Hand-over after the visit to the customer, a wholesaler who supplies museum and craft shops with model kits for adults.

They want a hand-cranked blacksmith automaton for the desk, 100 kits a year. In each turn of the crank the smith lifts a horseshoe off the anvil in his tongs and lays it back. Then his hammer, which has been rising slowly, drops on it suddenly. To be seen across a table, the hammer head must rise at least 30 mm and the shoe at least 4 mm. Buyers like to see how such things work, so the works must be visible from all four sides.

A fingertip should turn it, at any pace up to 60 turns a minute, for short spells. A careless push of 10 N on the crank's handle, in any direction, must not break it.

It stands free on a table and mates with nothing. The shops' shelf bays allow 110 x 110 mm and 190 mm of height, moving parts included. Postage jumps above 200 g, so the built model must stay under that. It lives indoors at 10 to 35 °C. It is sold from age 14 as a model, not as a toy.

The buyer builds it at the kitchen table with one hand tool; household glue and wax are acceptable. The colours must be there without painting.

The kit may cost us 20 euros to make, packing included. We are a small model and prototype workshop with a laser cutter, lathe, router, small mill, and resin and filament printers. Moulders, casters, sheet-metal shops and fastener dealers are within reach.

---

**What one turn has to do**

The smith needs two motions from one crank: a slow rise with a sudden drop for the hammer, and a small lift and return for the shoe, finished before the blow. The working loads are tiny. A 3 g hammer arm with its weight about 21 mm from the shoulder gives 3 g x 9.81 x 21 mm = 0.6 N mm. I allow 0.2 N on the hammer's lifting rod and 0.1 N on the tongs' rod, friction included. The 10 N push on the handle therefore sets the strength, and friction decides whether the hammer falls at all.

**Choices that set the layout**

| Choice | Taken | Weighed against it | Why it loses |
|---|---|---|---|
| Hammer drive | Snail cam, return by weight | Eccentric and link | It comes down over half a turn, 0.5 s at 60 rpm, which is no blow |
| Rod to arm | Arm lies loose on the rod | Pinned link | It carries the blow into the cam and adds two pivots to build |
| Rod's lever at the shoulder | 9 mm | 12 mm | Lift grows from 13 to about 17 mm, and the cam's tip to 27.5 mm; the floor is 27 mm below the shaft |
| Making | Filament printing | Injection moulding | 16 shapes at perhaps 2,000 euros a tool, over 500 kits, is 64 euros a kit |

Both cams sit on one shaft across a windowed box. The rods rise through the deck on either side of the smith, 15.5 mm from his middle plane.

The box height adds up from the floor: 27 mm to the shaft, 23.2 to the cam's tip, 3 for the rod's foot, 2.8 clear and 16 of guide below the deck make 72 mm. With feet, base and deck, the smith stands at 88 mm and his shoulders are at 136 mm. The raised hammer reaches 171 mm.

**Timing on one shaft**

The hammer cam stays at radius 10.2 mm for 40°, then rises to 23.2 mm and ends in a step that is cut back under its tip. The rod's flat foot is 14 mm across. It leaves the tip when the step is asin(7/23.2) = 18° past the top. A free fall of 13 mm takes √(2 x 13/9810) = 0.05 s, or 19° at 60 rpm, so without friction the foot is down at 37°, still within the 40°; even by 50° the cam has risen only 0.04 mm.

A radial step would hold the foot's edge until atan(7/10.2) = 34°. Cranked very slowly, the foot would slide down it over those 16°. At 5 rpm that takes 16/30 = 0.5 s, no more of a blow than the eccentric gives. The step therefore meets the 10.2 mm radius 35° ahead of the tip, and so leans atan(10.2 x sin 35°/(23.2 - 10.2 x cos 35°)) = 21.5° back from the radial line. That is more than the 18°, so the foot comes free all at once at any pace. Before any kit goes out, this must be tried.

The tongs cam lifts 3 mm over 150°, and its peak passes the top 90° before the step does. The shoe is back on the anvil about 50° before the hammer's rod is released.

At the steepest places the cams rise 4.2 and 3.6 mm per radian. The finger force on the 24 mm crank is (0.2 x 4.2 + 0.1 x 3.6)/24 = 0.05 N before friction in bearings and cams.

**A hammer that must not hang**

At the top of the lift the hammer rod stands 49 mm above a guide 21 mm long. A side force at its tip therefore costs (2 x 49 + 21)/21 = 5.7 times as much in guide reactions. The arm's plain underside would be 38° steep there, and the rod would stick from a friction of about 1/(5.7 x tan 38°) = 0.22. Waxed plastic may be no better on a bad day.

A pad under the arm gives the rod a face only 6.5° from level. The slope's side force drops from 0.79 to 0.11 of the load. At the bottom the rod drops 0.5 mm clear, so the anvil takes the blow.

**Pivots that a buyer can set**

Each arm turns on an M3 x 16 screw, driven to the floor of a blind hole. Hole depth, not feel, leaves 0.3 mm at each face of the hub. A smear of glue on that floor locks the screw. A boss lengthens the arm's bore to 7.8 mm, which limits the hammer's sway to 0.3/7.8 x 32 = 1.2 mm each way; the gap to the jaw is 2.4 mm, so one arm's sway alone can't close it. Both together, with 0.3 mm of end play each, make 3 mm and can, so the hammer, 12 mm thick, must lose 1 mm on the jaw's side.

The knob turns on a 6 mm pin printed with the crank, and its screw only keeps it on. The shaft runs in printed bores with 0.3 mm of play. Short spells at 60 rpm don't justify ball bearings.

**Pieces, material and process**

PLA prints accurately, comes in the colours needed and stands 35 °C. One colour per piece saves painting. Solid pieces would bring the whole to about 245 g, so the large ones get sparse infill.

| Pieces | Material, process | What the process asks |
|---|---|---|
| Box | PLA, printed upright | 45° window roofs; break-away support under their ridges |
| Base, deck | PLA, printed flat face down | Feet and guides point up |
| Smith, stump, anvil | PLA, printed upright | Sloping ledges |
| Camshaft, two rods | PLA, printed lying | A flat along each; layers run lengthwise |
| Two cams, two spacers | PLA, printed on end | Running edges stand upright |
| Crank, knob | PLA, printed pin up and neck down | Sloping roof in the knob's bore |
| Two arms, horseshoe | PLA, printed flat | Pad runs out toward the bed side |
| 15 thread-forming M3 screws, one 12 mm washer | Zinc-plated steel, bought | 2.5 mm pilot holes, no inserts |

The shaft's flat also sets the angle of both cams and the crank. There are no cables or hoses.

**What the 10 N push does**

- Turned backwards, the step stops on the upper edge of the rod's foot, 7 mm beside the shaft's axis and 13.2 mm above it. The step's line passes that axis at 23.2 x sin 21.5° = 8.5 mm, so the force has a lever of √(7² + 13.2² - 8.5²) = 12.3 mm and is 10 x 24/12.3 = 19.5 N. It points 7° below level and passes the stem's root at the guide at 15.8 x cos 7° + 7 x sin 7° = 16.5 mm, which bends the stem with 19.5 x 16.5/20.6 = 16 MPa. Along the layers I count on about 45 MPa.
- Pushed inward at the top of its turn, the crank leans on the boss's upper edge, and the front bearing post bends at its sill with 10 x 29/(18 x 4²/6) = 6 MPa, taken as solid.
- Pushed sideways at the knob's end, the crank's pin sees about 10 x 18/20.6 = 9 MPa at its root, across the layers.

**Building and opening it**

1. Screw the base under the box.
2. Feed the shaft in from the back and slip spacer, tongs cam, hammer cam and spacer over its tip. Clamp the crank, wax its pin and add the knob.
3. Screw smith and stump to the loose deck from below, and press the anvil on its peg.
4. Hold the deck upside down, drop in the waxed rods, lower the box on it, turn both over and screw the deck down.
5. Glue the shoe to the jaw, fit the arms, and wax the cams and the rods' tips.

Four screws on top open the box again.

**Check against the brief**

| Target | Verdict |
|---|---|
| Shoe down before the blow | Met, by about 50° of crank |
| Sudden drop | To be tested; the step leans back 21.5° where 18° would do, so it frees the rod at once even when cranked very slowly |
| Hammer rises 30 mm | Met: 34 mm at 67°, after about 4° lost to play |
| Shoe rises 4 mm | Met: about 5 mm at 9°, after play |
| Works visible from four sides | Met, a window in each wall |
| Fingertip drive, up to 60 rpm | To be tested |
| 10 N on the handle | Not shown yet: the rod sees 16 of 45 MPa, but strength across the layers, the post's real infill and an outward pull must be worked out; to be tested |
| 110 x 110 x 190 mm | Met: 93 x 96 x 171 mm |
| Under 200 g | Estimated 162 g (147 PLA, 15 steel); to be weighed |
| 10 to 35 °C | Met: PLA softens from about 55 °C; a hot car would soften PLA |
| One hand tool | Met, a 2.5 mm hexagon key |
| Colours without painting | Met: five colours, one per piece |
| Stands free on a table | To be tested: about 1.5 N down on the knob's end tips it, so cranking must need less |
| From age 14, as a model | Open: marking and warnings are still to be written |
| 100 a year, 20 euros | No tooling needed; cost not worked out: print hours, PLA, steel and packing must be added up before release. Printing, formed threads and plain bores serve it |

These weak spots stay open:

- The crank turns clockwise only. Backwards, the rod would break at about 28 N on the knob, and there is no ratchet; one must be added, or an arrow.
- The raised hammer must not be pressed down; what it bears is to be worked out.
- The hammer has no upper stop. Very fast cranking can throw it over backwards; the smith needs a stop for it.
- The arms ride on screw threads; a long run must show the wear.
- Too much glue in a pivot hole would lock the arm; the instructions must set 1 mm³ at most.

design.py (build123d, millimetres) builds the pieces and their assembly, and ends with product, the parts list, where each made piece names the folder of its shop programs. Its other words: bodies: what moves as one, the first standing still; joins: how the copies of a body hold; joints: a tree, each at 0 in the pose drawn; stops: copies that meet at the end of a range; followers: pushed along until they touch; order: each copy with the way it comes from, and how far; show: about six seconds of the product at work; yearly: how many are made in a year; spec: the ratings, loads, sizes and flows of such a product; tools: tool points with their payload.

FILE: design.py
"""Hand-cranked two cams on one shaft lift a hammer and a pair of tongs."""
from math import asin, atan2, cos, degrees, hypot, pi, radians, sin, tan

from build123d import *


# Fits
RUN_PLAY = 0.3  # on the diameter
KEY_PLAY = 0.2  # on the diameter
END_PLAY = 0.3  # at each face
LEAD_IN = 0.4
LAYER = 0.2

# M3 socket cap screws that form their own thread
SCREW_D, SCREW_PITCH, SCREW_TIP = 3, 0.5, 0.35
SCREW_HEAD_D, SCREW_HEAD_H, SOCKET_AF, SOCKET_DEPTH = 5.5, 3, 2.5, 1.7
SHORT_SCREW, MIDDLE_SCREW, LONG_SCREW = 10, 16, 20
CLEAR_D, PILOT_D, CBORE_D, CBORE_DEPTH = 3.4, 2.5, 6.5, 3.2
CLOSE_D = 3.2  # for the screws that locate the smith
TIP_ROOM = 2  # pilot hole beyond a clamping screw's tip
WASHER_D, WASHER_BORE, WASHER_T = 12, 3.2, 1

# Base, box and deck
BOX_L, BOX_W, BOX_H, BOX_R, WALL = 90, 64, 72, 3, 4
BASE_T, FOOT_D, FOOT_H = 5, 12, 6
POST_PITCH_X, POST_PITCH_Y, COLUMN = 74, 48, 8
SILL_H = 6
LONG_WINDOW_W, LONG_WINDOW_EAVE, LONG_WINDOW_TOP = 70, 39, 63
END_WINDOW_W, END_WINDOW_EAVE, END_WINDOW_TOP = 42, 47, 62
SHAFT_H, POST_W, BOSS_D, BOSS_L = 27, 18, 16, 2
ROOF_SLOPE, ROOF_RISE = 36, 0.4  # roof over a lying bore
DECK_LIP, DECK_T, DECK_R = 1.5, 5, 4
GUIDE_D, GUIDE_L = 11.5, 21
GUIDE_ROOT = 3  # cone round each guide's root
LUG_L, LUG_T, LUG_H, LUG_PITCH = 12, 3, 2, 40  # locate the deck in the box
NOTCH = 2  # one end lug reaches so far into the wall, so that the deck goes on one way only
UNDER_CBORE = 2.4  # for the screws of smith and stump
BOX_Z = FOOT_H + BASE_T
DECK_Z = BOX_Z + BOX_H
TOP_Z = DECK_Z + DECK_T
SHAFT_Z = BOX_Z + SHAFT_H

# Shaft, cams, crank and knob; angles are seen from the front, with the shaft's flat down
SHAFT_L, FLAT, SEAT_D, SEAT_RECESS = 77, 3.6, 9, 0.4  # the crank's seat ends under its face, so that the washer clamps the crank
SHAFT_D, REAR_D, FLANGE_D = 12, 13, 16  # the thicker rear journal lets the shaft in from the back only
CAM_T, CAM_L, HUB_D, SPACER_L = 6, 18.4, 15, 9
SNAIL_R, SNAIL_LIFT, SNAIL_DWELL, STEP_ANGLE, TIP_R = 10.2, 13, 40, 90, 0.5
STEP_CUT = 35  # the step meets the dwell so far ahead of its tip; cut back like this, it frees the rod's foot all at once
KICK, KICK_ANGLE = 0.5, 50  # the last of the lift, just before the step, makes up for the play of shaft, rod and arm
LOBE_R, LOBE_LIFT, LOBE_HALF, LOBE_ANGLE = 9, 3, 75, 0
CRANK_L, CRANK_T, CRANK_HUB_D, CRANK_TIP_D, CRANK_ANGLE = 24, 6, 16, 11, -135
KNOB_L, KNOB_D, KNOB_NECK_D, KNOB_NECK_L, KNOB_END_D = 18, 11, 8, 2, 9
KNOB_FLARE, KNOB_TAPER = 2, 3
KNOB_HOLE = 3.6  # clear of the screw, which only keeps the knob on its pin
PIN_D, PIN_L, PIN_CLEAR = 6, 11.4, 7  # the crank's pin, on which the knob turns, and how far the screw is clear in it
KNOB_HEAD = KNOB_L - CBORE_DEPTH + 2 * END_PLAY  # from the crank's face to the head of the knob's screw
SHAFT_POSE = 40
CRANK_Y = -(BOX_W / 2 + BOSS_L + END_PLAY + CRANK_T)
SEAT_L = CRANK_T - SEAT_RECESS
FLANGE_T = SHAFT_L - SEAT_L - BOX_W - 2 * (BOSS_L + END_PLAY)

# Rods
ROD_D, ROD_L, ROD_FOOT_D, ROD_FOOT_T, ROD_Y = 6, 76, 14, 3, 15.5
ROD_FLAT = 2.2  # from the axis, toward the smith; the rod is printed on it, with its layers along the stem

# Smith, from the deck up
SMITH_X = -9
SMITH_SCREW_PITCH = 16
HEM_R, HEM_H, COAT_R, WAIST_Z, CHEST_R, CHEST_Z = 12.2, 1.8, 12, 34, 10.2, 43.4
BELT_R, BELT_Z, BELT_H = 11.2, 29.8, 2.8
LEDGE_SLOPE = 0.6  # under belt and apron, to print without support
APRON_T, APRON_X, APRON_Z = 1.1, 3, 6.5
NECK_R, JOWL_Z = 4.3, 57.6
HEAD_R, HEAD_Z, CAP_R, CAP_Z = 8.9, 63.8, 9.2, 65.6
NOSE_R, NOSE_X, NOSE_Z = 1.9, 9, 63
EYE_R, EYE_ANGLE, EYE_Z = 1, 24, 64.2
BEARD = [(46, 7.4, 2.2, 2.6), (50, 7.3, 2.9, 3.5), (55, 7, 3.6, 4.6), (59.5, 6.8, 4, 5.7), (61.4, 6.8, 3.9, 5.6), (62.6, 6.4, 3, 4.4)]  # z, x, half depth, half width
BOOT_R, BOOT_Y, BOOT_Z, BOOT_TOE = 3.3, 4.6, 2, 17.5
SHOULDER_H, SHOULDER_D = 48, 8.5
SHOULDER_Z = TOP_Z + SHOULDER_H

# Arms, from the shoulder axis, lying at rest
ARM_T, ARM_HUB_D, ARM_UNDER, ARM_OVER, ARM_SLOPE = 6, 11, 4, 2.8, 33
ARM_BOSS_L = 1.8  # lengthens the bore, so that hammer and jaw don't sway into each other
PAD_SLOPE, PAD_UNDER, PAD_REACH = 65, -0.2, 10  # the face of the pad on which the rod holds the raised hammer
PAD_END, PAD_R, PAD_SINK, PAD_EASE = 15, 1, 1.2, 1.5  # the pad runs out toward the hand and toward the arm's outer side
HAND_D, HAND_X, HAND_Z = 7.6, 16.8, -12.2
HANDLE_W, HANDLE_SLOPE, HANDLE_DROP = 3.7, 20, 0.3
HAMMER_X, HAMMER_W, HAMMER_H, HAMMER_T, HAMMER_R = 32.4, 9, 16, 12, 0.8
FOREARM_SLOPE, FOREARM_W, ELBOW_AT, TONGS_GAP = 20, 6.4, 6.5, 0.45
JAW_X, JAW_W, JAW_H, JAW_L = 25, 5.5, 4, 22.6
ARM_Y = ROD_Y + ARM_T / 2
SHOULDER_Y = ARM_Y - ARM_T - ARM_BOSS_L - END_PLAY
PIVOT_Y = ARM_Y + END_PLAY  # under the heads of the shoulder screws

# Stump, anvil and horseshoe
STUMP_X, STUMP_Y, STUMP_D, STUMP_H, STUMP_EDGE = 24, -5, 22, 12, 1
RING_RADII, RING_W, RING_DEPTH = (9, 6.9), 0.7, 0.4
STUMP_SINK, BAR_W, BAR_Y = 1.6, 9, 1  # the stump's foot is sunk into the deck, astride a bar that lies off centre
PEG, PEG_H, PEG_CORNER = 5, 4, 1.4  # one corner is cut, so that the anvil goes on one way only
RIB_R, RIB_H, RIB_GRIP = 0.6, 2.4, 0.2  # crush ribs on the peg, and how far each stands into the socket's wall
ANVIL_FOOT, ANVIL_FOOT_H, ANVIL_STEP, ANVIL_STEP_Z, ANVIL_Y = 16, 2, 12, 4, 3
WAIST_W, WAIST_L, WAIST_TOP = 9, 10, 7
FACE_W, FACE_L, FACE_Y, FACE_T, ANVIL_H = 13, 21, 0.5, 3, 18
HORN_ROOT_Y, HORN_ROOT_Z, HORN_TIP_Y, HORN_TIP_W = 11.3, 8.8, 19.3, 1.6
HARDY, HARDY_Y, HARDY_DEPTH = 2.6, -6.8, 3
SHOE_R, SHOE_W, SHOE_LEG, SHOE_T, SHOE_Y = 7, 3, 6, 3, -7
TENON_L, TENON_H = 2, 2.4  # across the shoe's heel, glued into the jaw
HEEL_STOP_W, HEEL_STOP_H, HEEL_STOP_T = 3.2, 2.6, 1  # under the jaw, glued to the heel's end
NAILS, NAIL_D, NAIL_DEPTH, NAIL_PITCH = 6, 0.9, 0.6, 28
ANVIL_Z = TOP_Z + STUMP_H
SHOE_Z = ANVIL_Z + ANVIL_H - SHOULDER_Z  # below the shoulder axis
STRIKE_Z = SHOE_Z + SHOE_T
TENON_X, TENON_Y = SHOE_W / 2 - SHOE_R, SHOE_LEG - TENON_L / 2

ON_FLOOR = (Align.CENTER, Align.CENTER, Align.MIN)
HANGING = (Align.CENTER, Align.CENTER, Align.MAX)


def polar(r, angle):
    return Vector(r * cos(radians(angle)), r * sin(radians(angle)))


def snail_radius(angle):
    """The hammer cam's radius at an angle behind its step: dwell, cosine rise, kick."""
    rise = min(max((angle - SNAIL_DWELL) / (360 - SNAIL_DWELL - KICK_ANGLE), 0), 1)
    kick = max(1 - (360 - angle) / KICK_ANGLE, 0)
    return SNAIL_R + (SNAIL_LIFT - KICK) * (1 - cos(pi * rise)) / 2 + KICK * (1 - cos(pi * kick)) / 2


def lobe_lift(angle):
    """How far the tongs cam lifts a flat foot at an angle from its peak."""
    return LOBE_LIFT * (1 + cos(pi * min(abs(angle) / LOBE_HALF, 1))) / 2


def lobe_point(angle):
    """Where the tongs cam touches the flat foot at an angle from its peak."""
    rate = -LOBE_LIFT / 2 * pi / radians(LOBE_HALF) * sin(pi * angle / LOBE_HALF)
    return polar(LOBE_R + lobe_lift(angle), LOBE_ANGLE + angle) + polar(rate, LOBE_ANGLE + angle + 90)


def dome_height(cam_radius):
    """The centre of a rod's dome above the shoulder axis."""
    return SHAFT_Z + cam_radius + ROD_L - ROD_D / 2 - SHOULDER_Z


def arm_angle(cam_radius, slope, under):
    """How far a rod raises an arm whose underside slopes down and passes the shoulder axis at the distance under."""
    x, z = -SMITH_X, dome_height(cam_radius)
    return slope + degrees(atan2(z, x) + asin((under + ROD_D / 2) / hypot(x, z)))


FOREARM_UNDER = SMITH_X * sin(radians(FOREARM_SLOPE)) - dome_height(LOBE_R) * cos(radians(FOREARM_SLOPE)) - ROD_D / 2 - TONGS_GAP
TONGS_ROD_POSE = lobe_lift(90 - LOBE_ANGLE - SHAFT_POSE)
HAMMER_ROD_POSE = snail_radius((90 - STEP_ANGLE - SHAFT_POSE) % 360) - SNAIL_R
HAMMER_POSE = arm_angle(SNAIL_R + HAMMER_ROD_POSE, PAD_SLOPE, PAD_UNDER)
HAMMER_SWING = arm_angle(SNAIL_R + SNAIL_LIFT, PAD_SLOPE, PAD_UNDER)
TONGS_POSE = arm_angle(LOBE_R + TONGS_ROD_POSE, FOREARM_SLOPE, FOREARM_UNDER)
TONGS_SWING = arm_angle(LOBE_R + LOBE_LIFT, FOREARM_SLOPE, FOREARM_UNDER)
CORNERS = [(i * POST_PITCH_X / 2, j * POST_PITCH_Y / 2) for j in (-1, 1) for i in (-1, 1)]
SMITH_SCREWS = [(i * SMITH_SCREW_PITCH / 2, 0) for i in (-1, 1)]
FIGURE_SCREWS = [*[(SMITH_X + x, y) for x, y in SMITH_SCREWS], (STUMP_X, STUMP_Y)]
FIGURE_PILOT = SHORT_SCREW - DECK_T + UNDER_CBORE + TIP_ROOM


def underside(x, y, z=0):
    """A place on a face that looks down."""
    return Plane((x, y, z), z_dir=(0, 0, -1))


def facing(x, y, z, angle=0):
    """A place whose z points to the front, turned anticlockwise as seen from there."""
    return Location((x, y, z), (90, 0, 0)) * Rot(0, 0, angle)


def d_section(d, flat):
    """A circle with a flat at its bottom."""
    with BuildSketch(mode=Mode.PRIVATE) as section:
        Circle(d / 2)
        with Locations((0, -flat)):
            Rectangle(d, d, align=(Align.CENTER, Align.MAX), mode=Mode.SUBTRACT)
    return section.sketch


def window(width, eave, top):
    """A window above the sill whose roof slopes at 45 degrees."""
    ridge = width / 2 - (top - eave)
    with BuildSketch(mode=Mode.PRIVATE) as outline:
        Polygon((-width / 2, SILL_H), (width / 2, SILL_H), (width / 2, eave), (ridge, top), (-ridge, top), (-width / 2, eave), align=None)
    return outline.sketch


def pilot_hole(depth):
    """A pilot hole for M3 with its lead-in, from the origin along -z."""
    with BuildPart(mode=Mode.PRIVATE) as hole:
        Cylinder(PILOT_D / 2, depth, align=HANGING)
        Cone(PILOT_D / 2, PILOT_D / 2 + LEAD_IN, LEAD_IN, align=HANGING)
    return hole.part


def d_bore(d, flat, play, length):
    """A bore for a D section, from z = 0 to length, with a lead-in at z = 0, where the shaft or rod enters."""
    with BuildPart(mode=Mode.PRIVATE) as bore:
        for z, ease in ((0, LEAD_IN), (LEAD_IN, 0), (length, 0)):
            with BuildSketch(Plane.XY.offset(z)):
                add(d_section(d + play + 2 * ease, flat + play / 2 + ease))
        loft(ruled=True)
    return bore.part


def bearing_bore(d):
    """The bore for a journal through post and boss, from z = 0 along z, with two lead-ins and a roof toward y that prints without support."""
    length = WALL + BOSS_L
    with BuildPart(mode=Mode.PRIVATE) as bore:
        for z, ease in ((0, LEAD_IN), (LEAD_IN, 0), (length - LEAD_IN, 0), (length, LEAD_IN)):
            r = (d + RUN_PLAY) / 2 + ease
            eave = polar(r, 90 - ROOF_SLOPE)
            ridge = eave.X - (r + ROOF_RISE - eave.Y) / tan(radians(ROOF_SLOPE))
            with BuildSketch(Plane.XY.offset(z)):
                with BuildLine():
                    CenterArc((0, 0), r, 90 + ROOF_SLOPE, 360 - 2 * ROOF_SLOPE)
                    Polyline(eave, (ridge, r + ROOF_RISE), (-ridge, r + ROOF_RISE), (-eave.X, eave.Y))
                make_face()
        loft(ruled=True)
    return bore.part


def peg_section(size):
    """A square with one corner cut."""
    with BuildSketch(mode=Mode.PRIVATE) as section:
        Rectangle(size, size)
        chamfer(section.vertices().sort_by_distance((size, size))[0], PEG_CORNER)
    return section.sketch


def make_base():
    with BuildPart() as base:
        with BuildSketch(Plane.XY.offset(FOOT_H)):
            RectangleRounded(BOX_L, BOX_W, BOX_R)
        extrude(amount=BASE_T)
        with Locations(*CORNERS):
            Cylinder(FOOT_D / 2, FOOT_H, align=ON_FLOOR)
        with Locations(*[underside(x, y) for x, y in CORNERS]):
            CounterBoreHole(CLEAR_D / 2, CBORE_D / 2, CBORE_DEPTH)
    return base.part


def make_box():
    with BuildPart() as box:
        with BuildSketch():
            RectangleRounded(BOX_L, BOX_W, BOX_R)
            Rectangle(BOX_L - 2 * WALL, BOX_W - 2 * WALL, mode=Mode.SUBTRACT)
            with Locations(*CORNERS):
                Rectangle(COLUMN, COLUMN)
        extrude(amount=BOX_H)
        # Long windows, each with a bearing post on its sill
        with BuildSketch(Plane.XZ.offset(BOX_W / 2), Plane.XZ.offset(WALL - BOX_W / 2)):
            add(window(LONG_WINDOW_W, LONG_WINDOW_EAVE, LONG_WINDOW_TOP))
            Rectangle(POST_W, SHAFT_H, align=(Align.CENTER, Align.MIN), mode=Mode.SUBTRACT)
            with Locations((0, SHAFT_H)):
                Circle(POST_W / 2, mode=Mode.SUBTRACT)
        extrude(amount=-WALL, mode=Mode.SUBTRACT)
        # End windows
        with BuildSketch(Plane.YZ.offset(BOX_L / 2), Plane.YZ.offset(WALL - BOX_L / 2)):
            add(window(END_WINDOW_W, END_WINDOW_EAVE, END_WINDOW_TOP))
        extrude(amount=-WALL, mode=Mode.SUBTRACT)
        # Bearing bosses
        with BuildSketch(Plane.XZ.offset(BOX_W / 2), Plane.XZ.offset(-BOX_W / 2 - BOSS_L)):
            with Locations((0, SHAFT_H)):
                Circle(BOSS_D / 2)
        extrude(amount=BOSS_L)
        # Bearing bores
        for y, d in ((WALL - BOX_W / 2, SHAFT_D), (BOX_W / 2 + BOSS_L, REAR_D)):
            with Locations(facing(0, y, SHAFT_H)):
                add(bearing_bore(d), mode=Mode.SUBTRACT)
        # Notch for the deck's thick lug, under the anvil's end
        with Locations((BOX_L / 2 - WALL, 0, BOX_H)):
            Box(2 * NOTCH, LUG_L + 2 * END_PLAY, LUG_H + 2 * LAYER, align=HANGING, mode=Mode.SUBTRACT)
        # Pilot holes in the columns
        with Locations(*[(x, y, BOX_H) for x, y in CORNERS]):
            add(pilot_hole(SHORT_SCREW - DECK_T + CBORE_DEPTH + TIP_ROOM), mode=Mode.SUBTRACT)
        with Locations(*[underside(x, y) for x, y in CORNERS]):
            add(pilot_hole(MIDDLE_SCREW - BOX_Z + CBORE_DEPTH + TIP_ROOM), mode=Mode.SUBTRACT)
    return box.part


def make_deck():
    guide_end = DECK_T - GUIDE_L
    seat_r, seat_depth = (STUMP_D + RUN_PLAY) / 2 - LEAD_IN, STUMP_SINK + 2 * LAYER
    with BuildPart() as deck:
        with BuildSketch():
            RectangleRounded(BOX_L + 2 * DECK_LIP, BOX_W + 2 * DECK_LIP, DECK_R)
        extrude(amount=DECK_T)
        # Lugs that enter the box, and a thick one for its notch
        with BuildSketch():
            with GridLocations(BOX_L - 2 * WALL - RUN_PLAY - LUG_T, 0, 2, 1):
                Rectangle(LUG_T, LUG_L)
            with Locations((BOX_L / 2 - WALL - RUN_PLAY / 2, 0)):
                Rectangle(2 * NOTCH, LUG_L)
            with GridLocations(LUG_PITCH, BOX_W - 2 * WALL - RUN_PLAY - LUG_T, 2, 2):
                Rectangle(LUG_L, LUG_T)
        extrude(amount=-LUG_H)
        chamfer(deck.edges().group_by(Axis.Z)[0], LEAD_IN)
        # Rod guides
        with GridLocations(0, 2 * ROD_Y, 1, 2):
            Cylinder(GUIDE_D / 2, -guide_end, align=HANGING)
            Cone(GUIDE_D / 2, GUIDE_D / 2 + GUIDE_ROOT, GUIDE_ROOT, align=HANGING)
        with Locations((0, 0, guide_end)):
            with PolarLocations(ROD_Y, 2, start_angle=90):
                add(d_bore(ROD_D, ROD_FLAT, RUN_PLAY, GUIDE_L), rotation=(0, 0, -90), mode=Mode.SUBTRACT)
        # Seat for the stump's foot, with a bar left across it
        with BuildPart(mode=Mode.SUBTRACT):
            with Locations((STUMP_X, STUMP_Y, DECK_T)):
                Cone(seat_r - seat_depth, seat_r, seat_depth, align=HANGING)
                with Locations((0, BAR_Y)):
                    Box(STUMP_D, BAR_W, seat_depth, align=HANGING, mode=Mode.SUBTRACT)
        with Locations(*[(x, y, DECK_T) for x, y in CORNERS]):
            CounterBoreHole(CLEAR_D / 2, CBORE_D / 2, CBORE_DEPTH)
        # A slot and a square, each one layer deep, bridge the counterbores' floors
        with BuildSketch(Plane.XY.offset(DECK_T - CBORE_DEPTH)):
            with Locations(*CORNERS):
                Circle(CBORE_D / 2)
                Rectangle(2 * CBORE_D, CLEAR_D + LAYER, mode=Mode.INTERSECT)
        extrude(amount=-LAYER, mode=Mode.SUBTRACT)
        with Locations(*[(x, y, DECK_T - CBORE_DEPTH) for x, y in CORNERS]):
            Box(CLEAR_D + LAYER, CLEAR_D + LAYER, 2 * LAYER, align=HANGING, mode=Mode.SUBTRACT)
        # Screw holes for smith and stump
        with Locations(*[underside(SMITH_X + x, y) for x, y in SMITH_SCREWS]):
            CounterBoreHole(CLOSE_D / 2, CBORE_D / 2, UNDER_CBORE)
        with Locations(underside(STUMP_X, STUMP_Y)):
            CounterBoreHole(CLEAR_D / 2, CBORE_D / 2, UNDER_CBORE)
    return deck.part


def make_camshaft():
    with BuildPart() as shaft:
        Cylinder(SEAT_D / 2, SEAT_L, align=HANGING)
        chamfer(shaft.edges().sort_by(Axis.Z)[-1], LEAD_IN)
        # Shoulder for the crank, rear journal and flange
        with Locations((0, 0, -SHAFT_L)):
            Cylinder(SHAFT_D / 2, SHAFT_L - SEAT_L, align=ON_FLOOR)
            Cylinder(REAR_D / 2, FLANGE_T + BOSS_L + WALL, align=ON_FLOOR)
            Cylinder(FLANGE_D / 2, FLANGE_T, align=ON_FLOOR)
        split(bisect_by=Plane.XZ.offset(FLAT), keep=Keep.BOTTOM)
        add(pilot_hole(SHORT_SCREW - WASHER_T - SEAT_RECESS + TIP_ROOM), mode=Mode.SUBTRACT)
    return shaft.part


def make_hammer_cam():
    top = SNAIL_R + SNAIL_LIFT
    rise = [polar(snail_radius(a), STEP_ANGLE + a) for a in range(SNAIL_DWELL, 361, 5)]
    with BuildPart() as cam:
        with BuildSketch() as snail:
            with BuildLine():
                CenterArc((0, 0), SNAIL_R, STEP_ANGLE - STEP_CUT, STEP_CUT + SNAIL_DWELL)
                Spline(*rise)
                Line(polar(top, STEP_ANGLE), polar(SNAIL_R, STEP_ANGLE - STEP_CUT))
            make_face()
            fillet(snail.vertices().sort_by_distance(polar(top, STEP_ANGLE))[0], TIP_R)
        extrude(amount=CAM_T, dir=(0, 0, -1))
        Cylinder(HUB_D / 2, CAM_L, align=HANGING)
        with Locations((0, 0, -CAM_L)):
            add(d_bore(SHAFT_D, FLAT, KEY_PLAY, CAM_L), mode=Mode.SUBTRACT)
    return cam.part


def make_tongs_cam():
    with BuildPart() as cam:
        with BuildSketch():
            with BuildLine():
                Spline(*[lobe_point(a) for a in range(-LOBE_HALF, LOBE_HALF + 1, 5)])
                CenterArc((0, 0), LOBE_R, LOBE_ANGLE + LOBE_HALF, 360 - 2 * LOBE_HALF)
            make_face()
        extrude(amount=CAM_T, dir=(0, 0, 1))
        Cylinder(HUB_D / 2, CAM_L, align=ON_FLOOR)
        add(d_bore(SHAFT_D, FLAT, KEY_PLAY, CAM_L), mode=Mode.SUBTRACT)
    return cam.part


def make_spacer():
    with BuildPart() as spacer:
        Cylinder(HUB_D / 2, SPACER_L, align=ON_FLOOR)
        Hole((SHAFT_D + RUN_PLAY) / 2)
        chamfer(spacer.edges().filter_by(GeomType.CIRCLE).group_by(SortBy.RADIUS)[0], LEAD_IN)
    return spacer.part


def make_crank():
    tip = polar(CRANK_L, CRANK_ANGLE)
    flank = 90 - degrees(asin((CRANK_HUB_D - CRANK_TIP_D) / 2 / CRANK_L))
    with BuildPart() as crank:
        with BuildSketch():
            with BuildLine():
                hub = CenterArc((0, 0), CRANK_HUB_D / 2, CRANK_ANGLE + flank, 360 - 2 * flank)
                end = CenterArc(tip, CRANK_TIP_D / 2, CRANK_ANGLE - flank, 2 * flank)
                Line(hub @ 1, end @ 0)
                Line(end @ 1, hub @ 0)
            make_face()
        extrude(amount=CRANK_T, dir=(0, 0, -1))
        with Locations((0, 0, -CRANK_T)):
            add(d_bore(SEAT_D, FLAT, KEY_PLAY, CRANK_T), mode=Mode.SUBTRACT)
        # Pin for the knob; its screw is tightened on the floor of the blind hole
        with Locations(tip):
            Cylinder(PIN_D / 2, PIN_L, align=ON_FLOOR)
        chamfer(crank.edges().sort_by(Axis.Z)[-1], LEAD_IN)
        with Locations(tip + (0, 0, PIN_L)):
            Cylinder(PILOT_D / 2 + LEAD_IN, PIN_CLEAR, align=HANGING, mode=Mode.SUBTRACT)
        with Locations(tip + (0, 0, PIN_L - PIN_CLEAR)):
            add(pilot_hole(LONG_SCREW - KNOB_HEAD + PIN_L - PIN_CLEAR), mode=Mode.SUBTRACT)
    return crank.part


def make_knob():
    bore_r = (PIN_D + RUN_PLAY) / 2
    with BuildPart() as knob:
        with BuildSketch(Plane.XZ):
            Polygon((0, 0), (KNOB_NECK_D / 2, 0), (KNOB_NECK_D / 2, KNOB_NECK_L), (KNOB_D / 2, KNOB_NECK_L + KNOB_FLARE),
                    (KNOB_D / 2, KNOB_L - KNOB_TAPER), (KNOB_END_D / 2, KNOB_L), (0, KNOB_L), align=None)
        revolve(axis=Axis.Z)
        with Locations((0, 0, KNOB_L)):
            CounterBoreHole(KNOB_HOLE / 2, CBORE_D / 2, CBORE_DEPTH)
        # Bore for the crank's pin, with a roof that prints without support
        Cylinder(bore_r, PIN_L, align=ON_FLOOR, mode=Mode.SUBTRACT)
        with Locations((0, 0, PIN_L)):
            Cone(bore_r, KNOB_HOLE / 2, bore_r - KNOB_HOLE / 2, align=ON_FLOOR, mode=Mode.SUBTRACT)
    return knob.part


def make_rod():
    with BuildPart() as rod:
        Cylinder(ROD_FOOT_D / 2, ROD_FOOT_T, align=ON_FLOOR)
        Cylinder(ROD_D / 2, ROD_L - ROD_D / 2, align=ON_FLOOR)
        with Locations((0, 0, ROD_L - ROD_D / 2)):
            Sphere(ROD_D / 2, arc_size1=0, align=ON_FLOOR)
        split(bisect_by=Plane.XZ.offset(ROD_FLAT), keep=Keep.BOTTOM)
    return rod.part


def coat_radius(z):
    return COAT_R + (CHEST_R - COAT_R) * min(z / WAIST_Z, 1)


def make_smith():
    def on_ball(r, centre, z):
        return ((r ** 2 - (z - centre) ** 2) ** 0.5, z)

    collar = (NECK_R, CHEST_Z + (CHEST_R ** 2 - NECK_R ** 2) ** 0.5)
    jowl, brow = on_ball(HEAD_R, HEAD_Z, JOWL_Z), on_ball(HEAD_R, HEAD_Z, CAP_Z)
    brim = on_ball(CAP_R, HEAD_Z, CAP_Z)
    with BuildPart() as smith:
        # Coat with hem and belt, chest, neck, head and cap
        with BuildSketch(Plane.XZ):
            with BuildLine():
                Polyline((0, HEAD_Z + CAP_R), (0, 0), (HEM_R, 0), (HEM_R, HEM_H), (coat_radius(2 * HEM_H), 2 * HEM_H),
                         (coat_radius(BELT_Z), BELT_Z - LEDGE_SLOPE), (BELT_R, BELT_Z), (BELT_R, BELT_Z + BELT_H),
                         (coat_radius(BELT_Z + BELT_H), BELT_Z + BELT_H), (CHEST_R, WAIST_Z), (CHEST_R, CHEST_Z))
                RadiusArc((CHEST_R, CHEST_Z), collar, -CHEST_R)
                Line(collar, jowl)
                RadiusArc(jowl, brow, -HEAD_R)
                Line(brow, brim)
                RadiusArc(brim, (0, HEAD_Z + CAP_R), -CAP_R)
            make_face()
        revolve(axis=Axis.Z)
        # Apron
        with BuildPart():
            with BuildSketch(Plane.XZ):
                Polygon((0, APRON_Z - 3 * LEDGE_SLOPE), (coat_radius(APRON_Z) - APRON_T, APRON_Z - 3 * LEDGE_SLOPE), (coat_radius(APRON_Z) + APRON_T, APRON_Z),
                        (CHEST_R + APRON_T, WAIST_Z), (CHEST_R + APRON_T, CHEST_Z - APRON_T), (0, CHEST_Z - APRON_T), align=None)
            revolve(axis=Axis.Z)
            split(bisect_by=Plane.YZ.offset(APRON_X))
        # Boots, the left one
        with BuildPart():
            with BuildSketch(Plane.XY.offset(BOOT_Z)):
                with BuildLine():
                    Polyline((BOOT_TOE, BOOT_Y), (0, BOOT_Y), (0, BOOT_Y + BOOT_R), (BOOT_TOE - BOOT_R, BOOT_Y + BOOT_R))
                    RadiusArc((BOOT_TOE - BOOT_R, BOOT_Y + BOOT_R), (BOOT_TOE, BOOT_Y), BOOT_R)
                make_face()
            revolve(axis=Axis((0, BOOT_Y, BOOT_Z), (1, 0, 0)))
            split(bisect_by=Plane.XY)
            mirror(about=Plane.XZ)
        # Shoulders
        with BuildSketch(Plane.XZ):
            with Locations((0, SHOULDER_H)):
                Circle(SHOULDER_D / 2)
        extrude(amount=SHOULDER_Y, both=True)
        # Beard, nose and eyes
        for z, x, depth, width in BEARD:
            with BuildSketch(Plane.XY.offset(z)):
                with Locations((x, 0)):
                    Ellipse(depth, width, rotation=180)
        loft()
        with Locations((NOSE_X, 0, NOSE_Z)):
            Sphere(NOSE_R, rotation=(0, 90, 0))
        with Locations(*[polar(HEAD_R - EYE_R / 2, a) + (0, 0, EYE_Z) for a in (-EYE_ANGLE, EYE_ANGLE)]):
            Sphere(EYE_R, rotation=(0, 0, 180))
        # Blind pilot holes: each shoulder screw is tightened on its floor, which sets the arm's end play
        with Locations(*[Plane((0, side * SHOULDER_Y, SHOULDER_H), z_dir=(0, side, 0)) for side in (-1, 1)]):
            add(pilot_hole(MIDDLE_SCREW - PIVOT_Y + SHOULDER_Y), mode=Mode.SUBTRACT)
        # Pilot holes in the hem
        with Locations(*[underside(x, y) for x, y in SMITH_SCREWS]):
            add(pilot_hole(FIGURE_PILOT), mode=Mode.SUBTRACT)
    return smith.part


def make_hammer_arm():
    reach = hypot(HAND_X, HAND_Z)
    pad_root, pad_crest = (polar(r, -PAD_SLOPE) + polar(PAD_UNDER, -PAD_SLOPE - 90) for r in (ARM_HUB_D / 2, PAD_REACH))
    pad_end = polar(PAD_END, -ARM_SLOPE) + polar(ARM_UNDER, -ARM_SLOPE - 90)
    with BuildPart() as arm:
        with BuildSketch():
            Circle(ARM_HUB_D / 2)
            with Locations(Rot(0, 0, -ARM_SLOPE) * Pos(0, -ARM_UNDER)):
                Rectangle(reach, ARM_UNDER + ARM_OVER, align=Align.MIN)
            with Locations((HAND_X, HAND_Z)):
                Circle(HAND_D / 2)
            with Locations((HAND_X, HAND_Z - HANDLE_DROP)):
                Rectangle(HAMMER_X - HAND_X, HANDLE_W, rotation=HANDLE_SLOPE, align=(Align.MIN, Align.CENTER))
        extrude(amount=ARM_T, dir=(0, 0, -1))
        # Pad that lies nearly level on the rod at the top of the lift, so that the rod doesn't wedge in its guide
        for z, sink in ((0, PAD_SINK), (-PAD_EASE, 0), (-ARM_T, 0)):
            with BuildSketch(Plane(origin=polar(sink, 90 - ARM_SLOPE) + (0, 0, z))) as pad:
                Polygon(pad_root, pad_crest, pad_end, align=None)
                fillet(pad.vertices().sort_by_distance(pad_crest)[0], PAD_R)
        loft(ruled=True)
        with BuildSketch():
            with Locations((HAMMER_X, STRIKE_Z + HAMMER_H / 2)):
                RectangleRounded(HAMMER_W, HAMMER_H, HAMMER_R)
        extrude(amount=HAMMER_T, dir=(0, 0, -1))
        Cylinder(SHOULDER_D / 2, ARM_T + ARM_BOSS_L, align=HANGING)
        Hole((SCREW_D + RUN_PLAY) / 2)
    return arm.part


def make_tongs_arm():
    elbow = polar(ELBOW_AT, -FOREARM_SLOPE) + polar(FOREARM_UNDER - FOREARM_W / 2, -FOREARM_SLOPE - 90)
    with BuildPart() as arm:
        # Upper arm, forearm, hand and reins
        with BuildSketch():
            Circle(ARM_HUB_D / 2)
            with Locations(elbow):
                Circle(FOREARM_W / 2)
                Rectangle((Vector(HAND_X, HAND_Z) - elbow).length, FOREARM_W, rotation=-FOREARM_SLOPE, align=(Align.MIN, Align.CENTER))
            Rectangle(elbow.length, FOREARM_W, rotation=degrees(atan2(elbow.Y, elbow.X)), align=(Align.MIN, Align.CENTER))
            with Locations((HAND_X, HAND_Z)):
                Circle(HAND_D / 2)
            with Locations((HAND_X, STRIKE_Z)):
                Rectangle(JAW_X - HAND_X, JAW_H, align=Align.MIN)
        extrude(amount=ARM_T, dir=(0, 0, 1))
        Cylinder(SHOULDER_D / 2, ARM_T + ARM_BOSS_L, align=ON_FLOOR)
        Hole((SCREW_D + RUN_PLAY) / 2)
        # Jaw
        with Locations((JAW_X, STRIKE_Z)):
            Box(JAW_W, JAW_H, JAW_L, align=Align.MIN)
        # Mortise for the horseshoe's tenon
        with Locations((STUMP_X - SMITH_X + TENON_X, STRIKE_Z, ARM_Y - SHOE_Y - TENON_Y)):
            Box(SHOE_W + KEY_PLAY, TENON_H + LAYER, TENON_L + KEY_PLAY, align=(Align.CENTER, Align.MIN, Align.CENTER), mode=Mode.SUBTRACT)
        # Stop behind the heel, which props the shoe against a load on its toe
        with BuildSketch(Plane.YZ.offset(JAW_X + JAW_W)):
            with Locations((STRIKE_Z, ARM_Y - SHOE_Y - SHOE_LEG - KEY_PLAY / 2)):
                Polygon((0, 0), (-HEEL_STOP_H, 0), (-HEEL_STOP_H, -HEEL_STOP_T), (0, -HEEL_STOP_T - HEEL_STOP_H), align=None)
        extrude(amount=HEEL_STOP_W, dir=(-1, 0, 0))
    return arm.part


def make_horseshoe():
    with BuildPart() as shoe:
        with BuildSketch():
            Circle(SHOE_R)
            Circle(SHOE_R - SHOE_W, mode=Mode.SUBTRACT)
            split(bisect_by=Plane.XZ)
            with GridLocations(2 * SHOE_R - SHOE_W, 0, 2, 1):
                Rectangle(SHOE_W, SHOE_LEG, align=(Align.CENTER, Align.MIN))
        extrude(amount=SHOE_T, dir=(0, 0, 1))
        with Locations((0, 0, SHOE_T)):
            with PolarLocations(SHOE_R - SHOE_W / 2, NAILS, 270 - NAIL_PITCH * (NAILS - 1) / 2, NAIL_PITCH * NAILS):
                Cylinder(NAIL_D / 2, NAIL_DEPTH, align=HANGING, mode=Mode.SUBTRACT)
        # Tenon
        with Locations((TENON_X, TENON_Y, SHOE_T)):
            Box(SHOE_W, TENON_L, TENON_H, align=ON_FLOOR)
        chamfer(shoe.edges().group_by(Axis.Z)[-1], LEAD_IN)
    return shoe.part


def make_anvil():
    with BuildPart() as anvil:
        # Foot
        for z, size in ((0, ANVIL_FOOT), (ANVIL_FOOT_H, ANVIL_FOOT), (ANVIL_STEP_Z, ANVIL_STEP)):
            with BuildSketch(Plane.XY.offset(z)):
                with Locations((0, ANVIL_Y)):
                    Rectangle(size, size)
        loft(ruled=True)
        # Waist, body and face
        for z, y, width, length in ((ANVIL_STEP_Z, ANVIL_Y, WAIST_W, WAIST_L), (WAIST_TOP, ANVIL_Y, WAIST_W, WAIST_L),
                                    (ANVIL_H - FACE_T, FACE_Y, FACE_W, FACE_L), (ANVIL_H, FACE_Y, FACE_W, FACE_L)):
            with BuildSketch(Plane.XY.offset(z)):
                with Locations((0, y)):
                    Rectangle(width, length)
        loft(ruled=True)
        # Horn; its root slopes up from the waist to print without support
        for y, width, bottom in ((ANVIL_Y + WAIST_L / 2, WAIST_W, WAIST_TOP), (HORN_ROOT_Y, WAIST_W, HORN_ROOT_Z), (HORN_TIP_Y, HORN_TIP_W, ANVIL_H - FACE_T)):
            with BuildSketch(Plane.XZ.offset(-y)):
                with Locations((0, bottom)):
                    Rectangle(width, ANVIL_H - bottom, align=(Align.CENTER, Align.MIN))
        loft(ruled=True)
        # Hardy hole, its size and depth
        with Locations((0, HARDY_Y, ANVIL_H)):
            Box(HARDY, HARDY, HARDY_DEPTH, align=HANGING, mode=Mode.SUBTRACT)
        # Socket for the stump's peg
        with BuildSketch():
            with Locations((0, ANVIL_Y)):
                add(peg_section(PEG))
        extrude(amount=PEG_H + LEAD_IN, mode=Mode.SUBTRACT)
        chamfer(anvil.faces().sort_by(Axis.Z)[0].inner_wires()[0].edges(), LEAD_IN)
    return anvil.part


def make_stump():
    with BuildPart() as stump:
        with Locations((0, 0, -STUMP_SINK)):
            Cylinder(STUMP_D / 2, STUMP_SINK + STUMP_H, align=ON_FLOOR)
        fillet(stump.edges().sort_by(Axis.Z)[-1], STUMP_EDGE)
        # Tapered foot with a slot for the deck's bar
        chamfer(stump.edges().sort_by(Axis.Z)[0], STUMP_SINK + LEAD_IN)
        with Locations((0, BAR_Y)):
            Box(STUMP_D, BAR_W + KEY_PLAY, STUMP_SINK, align=HANGING, mode=Mode.SUBTRACT)
        chamfer(stump.edges().filter_by(GeomType.LINE).group_by(Axis.Z)[0], LEAD_IN)
        # Growth rings
        with BuildSketch(Plane.XY.offset(STUMP_H)):
            for r in RING_RADII:
                Circle(r + RING_W / 2)
                Circle(r - RING_W / 2, mode=Mode.SUBTRACT)
        extrude(amount=-RING_DEPTH, mode=Mode.SUBTRACT)
        # Peg with a crush rib on each side
        with BuildSketch(Plane.XY.offset(STUMP_H)):
            with Locations((0, ANVIL_Y)):
                add(peg_section(PEG - KEY_PLAY))
        extrude(amount=PEG_H)
        chamfer(stump.edges().group_by(Axis.Z)[-1], LEAD_IN)
        with Locations((0, ANVIL_Y, STUMP_H)):
            with PolarLocations(PEG / 2 + RIB_GRIP - RIB_R, 4):
                Cylinder(RIB_R, RIB_H, align=ON_FLOOR)
                with Locations((0, 0, RIB_H)):
                    Cone(RIB_R, 0, 2 * RIB_R, align=ON_FLOOR)
        # Pilot hole; a slot and a square, each one layer deep, bridge its mouth
        with Locations((0, BAR_Y)):
            Box(CLEAR_D, BAR_W + KEY_PLAY, LAYER, align=ON_FLOOR, mode=Mode.SUBTRACT)
        Box(CLEAR_D, CLEAR_D, 2 * LAYER, align=ON_FLOOR, mode=Mode.SUBTRACT)
        with Locations(underside(0, 0, 2 * LAYER)):
            add(pilot_hole(FIGURE_PILOT - 2 * LAYER), mode=Mode.SUBTRACT)
    return stump.part


def make_screw(length):
    """M3 socket cap screw, ISO 4762 head."""
    with BuildPart() as screw:
        Cylinder(SCREW_HEAD_D / 2, SCREW_HEAD_H, align=ON_FLOOR)
        Cylinder(SCREW_D / 2, length, align=HANGING)
        chamfer([screw.edges().sort_by(Axis.Z)[k] for k in (0, -1)], SCREW_TIP)
        with BuildSketch(Plane.XY.offset(SCREW_HEAD_H)):
            RegularPolygon(SOCKET_AF / 2, 6, major_radius=False)
        extrude(amount=-SOCKET_DEPTH, mode=Mode.SUBTRACT)
    return screw.part


def make_washer():
    with BuildPart() as washer:
        Cylinder(WASHER_D / 2, WASHER_T, align=ON_FLOOR)
        Hole(WASHER_BORE / 2)
    return washer.part


def on_shaft(y):
    return facing(0, y, SHAFT_Z, SHAFT_POSE)

UPWARD = (180, 0, 0)  # a screw that is driven from below
KNOB_AT = polar(CRANK_L, CRANK_ANGLE + SHAFT_POSE) + (0, SHAFT_Z)
KNOB_Y = CRANK_Y - END_PLAY
SHAFT_TIP_Y = CRANK_Y + SEAT_RECESS
CAM_Y = ROD_Y + CAM_T / 2
SPACER_Y = CAM_Y + END_PLAY
HAMMER_PLACE = facing(SMITH_X, -ARM_Y, SHOULDER_Z, HAMMER_POSE)
TONGS_PLACE = facing(SMITH_X, ARM_Y, SHOULDER_Z, TONGS_POSE)
SHOE_PLACE = Location((SMITH_X, 0, SHOULDER_Z), (0, -TONGS_POSE, 0)) * Pos(STUMP_X - SMITH_X, SHOE_Y, SHOE_Z)
HAMMER_FACE = (HAMMER_PLACE * Pos(HAMMER_X, STRIKE_Z, -HAMMER_T / 2)).position
JAW_TIP = (TONGS_PLACE * Pos(JAW_X + JAW_W / 2, STRIKE_Z, JAW_L)).position

if __name__ == "__main__":
    rod, spacer = make_rod(), make_spacer()
    short_screw, middle_screw = make_screw(SHORT_SCREW), make_screw(MIDDLE_SCREW)
    assembly = Compound(children=[
        Location((0, 0, 0)) * make_base(),  # Base-1
        Location((0, 0, BOX_Z)) * make_box(),  # Box-1
        Location((0, 0, DECK_Z)) * make_deck(),  # Deck-1
        Location((SMITH_X, 0, TOP_Z)) * make_smith(),  # Smith-1
        Location((STUMP_X, STUMP_Y, TOP_Z)) * make_stump(),  # Stump-1
        Location((STUMP_X, STUMP_Y, ANVIL_Z)) * make_anvil(),  # Anvil-1
        on_shaft(SHAFT_TIP_Y) * make_camshaft(),  # Camshaft-1
        on_shaft(-CAM_Y) * make_hammer_cam(),  # Hammer cam-1
        on_shaft(CAM_Y) * make_tongs_cam(),  # Tongs cam-1
        on_shaft(-SPACER_Y) * spacer,  # Spacer-1
        on_shaft(SPACER_Y + SPACER_L) * spacer,  # Spacer-2
        on_shaft(CRANK_Y) * make_crank(),  # Crank-1
        facing(KNOB_AT.X, KNOB_Y, KNOB_AT.Y) * make_knob(),  # Knob-1
        Location((0, -ROD_Y, SHAFT_Z + SNAIL_R + HAMMER_ROD_POSE), (0, 0, 180)) * rod,  # Rod-1
        Location((0, ROD_Y, SHAFT_Z + LOBE_R + TONGS_ROD_POSE)) * rod,  # Rod-2
        HAMMER_PLACE * make_hammer_arm(),  # Hammer arm-1
        TONGS_PLACE * make_tongs_arm(),  # Tongs arm-1
        SHOE_PLACE * make_horseshoe(),  # Horseshoe-1
        *[Location((x, y, TOP_Z - CBORE_DEPTH)) * short_screw for x, y in CORNERS],  # Screw M3x10
        *[Location((x, y, DECK_Z + UNDER_CBORE), UPWARD) * short_screw for x, y in FIGURE_SCREWS],  # Screw M3x10
        on_shaft(CRANK_Y - WASHER_T) * short_screw,  # Screw M3x10-8
        *[Location((x, y, CBORE_DEPTH), UPWARD) * middle_screw for x, y in CORNERS],  # Screw M3x16
        Location((SMITH_X, -PIVOT_Y, SHOULDER_Z), (90, 0, 0)) * middle_screw,  # Screw M3x16-5
        Location((SMITH_X, PIVOT_Y, SHOULDER_Z), (-90, 0, 0)) * middle_screw,  # Screw M3x16-6
        facing(KNOB_AT.X, CRANK_Y - KNOB_HEAD, KNOB_AT.Y) * make_screw(LONG_SCREW),  # Screw M3x20-1
        on_shaft(CRANK_Y) * make_washer(),  # Washer-1
    ])

TERRACOTTA, BLUE, YELLOW, ORANGE, BLACK = "#bd633e plastic", "#1f58a3 plastic", "#ddb51c plastic", "#f5821f plastic", "#34363a plastic"
COLOURS = {"Base": TERRACOTTA, "Box": TERRACOTTA, "Deck": TERRACOTTA, "Stump": TERRACOTTA, "Smith": BLUE, "Hammer arm": BLUE, "Tongs arm": BLUE,
           "Camshaft": YELLOW, "Hammer cam": YELLOW, "Tongs cam": YELLOW, "Spacer": YELLOW, "Crank": YELLOW,
           "Knob": ORANGE, "Horseshoe": ORANGE, "Rod": BLACK, "Anvil": BLACK}


def copies(name, *numbers):
    return [f"{name}-{n}" for n in numbers]


def fed_on(copy, back, slide):
    """The step that lowers a piece in front of the drawn-back shaft and slides it over the tip, until its back face lies at y = back."""
    tip = back - slide + END_PLAY
    path = [[0, -slide, 0], [0, 0, BOX_H]] if slide else [[0, 0, BOX_H]]
    return {"put": [copy], "path": path, "aside": {"Camshaft-1": [0, tip - SHAFT_TIP_Y, 0]}}


# The hand is the only drive: there is no motor, supply, cable or board. Weight returns the rods and the arms.
# Cams, rods, guides and the crank's pin are waxed; the screw holes are kept free of wax.
product = {
    "name": "Hand-cranked",
    "yearly": 100,
    "pieces": {
        **{name: {"folder": name.lower().replace(" ", "_"), "material": "PLA", "finish": colour} for name, colour in COLOURS.items()},
        **{f"Screw M3x{length}": {"bought": f"thread-forming socket cap screw DIN 7500 E M3x{length}", "material": "steel", "finish": "zinc steel",
                                  "threads": [{"male": True, "d": SCREW_D, "pitch": -SCREW_PITCH, "from": [0, 0, 0], "to": [0, 0, -length]}]}
           for length in (SHORT_SCREW, MIDDLE_SCREW, LONG_SCREW)},
        "Washer": {"bought": "penny washer M3, 12 x 1", "material": "steel", "finish": "zinc steel"},
    },
    "bodies": {
        "frame": ["Base-1", "Box-1", "Deck-1", "Smith-1", "Stump-1", "Anvil-1"],
        # The spacers are loose sleeves and need not turn with the shaft
        "camshaft": ["Camshaft-1", "Hammer cam-1", "Tongs cam-1", "Spacer-1", "Spacer-2", "Crank-1", "Washer-1", "Screw M3x10-8", "Screw M3x20-1"],
        "knob": ["Knob-1"],
        "hammer rod": ["Rod-1"],
        "tongs rod": ["Rod-2"],
        "hammer arm": ["Hammer arm-1"],
        "tongs arm": ["Tongs arm-1", "Horseshoe-1"],
    },
    # The anvil is pressed over the peg's crush ribs; the shoe's tenon and heel are glued to the jaw with cyanoacrylate.
    # The three pivot screws are tightened on their tips and leave arms and knob free. Each is locked by a smear of it, 1 mm3 at most,
    # put on the floor of its blind hole with a pin: the screw fills the hole and would press a whole drop out into the pivot.
    "joins": [["Anvil-1", "Stump-1", "press"], ["Horseshoe-1", "Tongs arm-1", "glue"],
              ["Screw M3x16-5", "Smith-1", "glue"], ["Screw M3x16-6", "Smith-1", "glue"], ["Screw M3x20-1", "Crank-1", "glue"]],
    "joints": [
        # The crank turns clockwise only, as on any snail. Backwards the step stops on the rod's foot; the rod bears about 28 N at the knob
        {"name": "crank", "type": "hinge", "on": "frame", "moves": "camshaft", "at": [0, 0, SHAFT_Z], "axis": [0, 1, 0]},
        {"name": "knob", "type": "hinge", "on": "camshaft", "moves": "knob", "at": [KNOB_AT.X, KNOB_Y, KNOB_AT.Y], "axis": [0, 1, 0]},
        # These ranges are what the cams give. A finger can lift each rod on to its guide, and each arm further, for it has no upper stop
        {"name": "hammer rod", "type": "slide", "on": "frame", "moves": "hammer rod", "at": [0, -ROD_Y, DECK_Z], "axis": [0, 0, 1],
         "range": [-HAMMER_ROD_POSE, SNAIL_LIFT - HAMMER_ROD_POSE]},
        {"name": "tongs rod", "type": "slide", "on": "frame", "moves": "tongs rod", "at": [0, ROD_Y, DECK_Z], "axis": [0, 0, 1],
         "range": [-TONGS_ROD_POSE, LOBE_LIFT - TONGS_ROD_POSE]},
        {"name": "hammer", "type": "hinge", "on": "frame", "moves": "hammer arm", "at": [SMITH_X, -ROD_Y, SHOULDER_Z], "axis": [0, -1, 0],
         "range": [-HAMMER_POSE, HAMMER_SWING - HAMMER_POSE]},
        {"name": "tongs", "type": "hinge", "on": "frame", "moves": "tongs arm", "at": [SMITH_X, ROD_Y, SHOULDER_Z], "axis": [0, -1, 0],
         "range": [-TONGS_POSE, TONGS_SWING - TONGS_POSE]},
    ],
    "followers": [
        {"joint": "tongs rod", "between": ["Rod-2", "Tongs cam-1"], "toward": -1},
        {"joint": "hammer rod", "between": ["Rod-1", "Hammer cam-1"], "toward": -1},
        {"joint": "tongs", "between": ["Tongs arm-1", "Rod-2"], "toward": -1},
        {"joint": "hammer", "between": ["Hammer arm-1", "Rod-1"], "toward": -1},
    ],
    "stops": [
        {"joint": "hammer", "at": -HAMMER_POSE, "between": ["Hammer arm-1", "Horseshoe-1"]},
        {"joint": "tongs", "at": -TONGS_POSE, "between": ["Horseshoe-1", "Anvil-1"]},
    ],
    "tools": [
        {"on": "Hammer arm-1", "at": list(HAMMER_FACE), "payload_kg": 0},
        {"on": "Tongs arm-1", "at": list(JAW_TIP), "payload_kg": 0.0005},  # the horseshoe itself, which stays on the jaw
    ],
    "order": [
        {"group": "box", "steps": [
            {"put": ["Box-1"]},
            {"put": ["Base-1"], "from": [0, 0, -1], "travel": 20},
            {"put": copies("Screw M3x16", 1, 2, 3, 4), "from": [0, 0, -1], "travel": 25},
            # One hand holds the shaft by its flange, drawn back in the rear bearing; the other slips one piece at a time over its tip
            {"put": ["Camshaft-1"], "from": [0, 1, 0], "travel": 85},
            fed_on("Spacer-2", SPACER_Y + SPACER_L, 2 * SPACER_L),
            fed_on("Tongs cam-1", CAM_Y, CAM_L),
            fed_on("Hammer cam-1", CAM_L - CAM_Y, SPACER_L),
            fed_on("Spacer-1", -SPACER_Y, 0),
            {"put": ["Crank-1"], "from": [0, -1, 0], "travel": 15},
            {"group": "crank screw", "steps": [{"put": ["Screw M3x10-8"]}, {"put": ["Washer-1"], "from": [0, 1, 0], "travel": 15}]},
            {"put": ["@crank screw"], "from": [0, -1, 0], "travel": 15},
            {"put": ["Knob-1"], "from": [0, -1, 0], "travel": 15},
            {"put": ["Screw M3x20-1"], "from": [0, -1, 0], "travel": 30},
        ]},
        {"put": ["Deck-1"]},
        {"put": ["Smith-1", "Stump-1"], "from": [0, 0, 1], "travel": 20},
        {"put": copies("Screw M3x10", 5, 6, 7), "from": [0, 0, -1], "travel": 30},
        {"put": ["Anvil-1"], "from": [0, 0, 1], "travel": 50},
        # The deck is held upside down, so that the rods hang in their guides by their feet; the box is lowered on it, and both are turned over
        {"put": ["Rod-1", "Rod-2"], "from": [0, 0, -1], "travel": 80},
        {"put": ["@box"], "from": [0, 0, -1], "travel": 45},
        {"put": copies("Screw M3x10", 1, 2, 3, 4), "from": [0, 0, 1], "travel": 20},
        {"group": "tongs", "steps": [{"put": ["Tongs arm-1"]}, {"put": ["Horseshoe-1"], "from": [0, 0, -1], "travel": 10}]},
        {"put": ["@tongs"], "from": [0, 1, 0], "travel": 50},
        {"put": ["Screw M3x16-6"], "from": [0, 1, 0], "travel": 25},
        {"put": ["Hammer arm-1"], "from": [0, -1, 0], "travel": 30},
        {"put": ["Screw M3x16-5"], "from": [0, -1, 0], "travel": 25},
    ],
    "show": [{"move": {"crank": 1080, "knob": -1080}, "seconds": 6, "steady": True}],
    "spec": {"grams": 162,
             "work": [{"drive": "crank", "by": "finger", "out": "hammer rod", "travel": SNAIL_LIFT, "newtons": 0.2},
                      {"drive": "crank", "by": "finger", "out": "tongs rod", "travel": LOBE_LIFT, "newtons": 0.1}]},
}
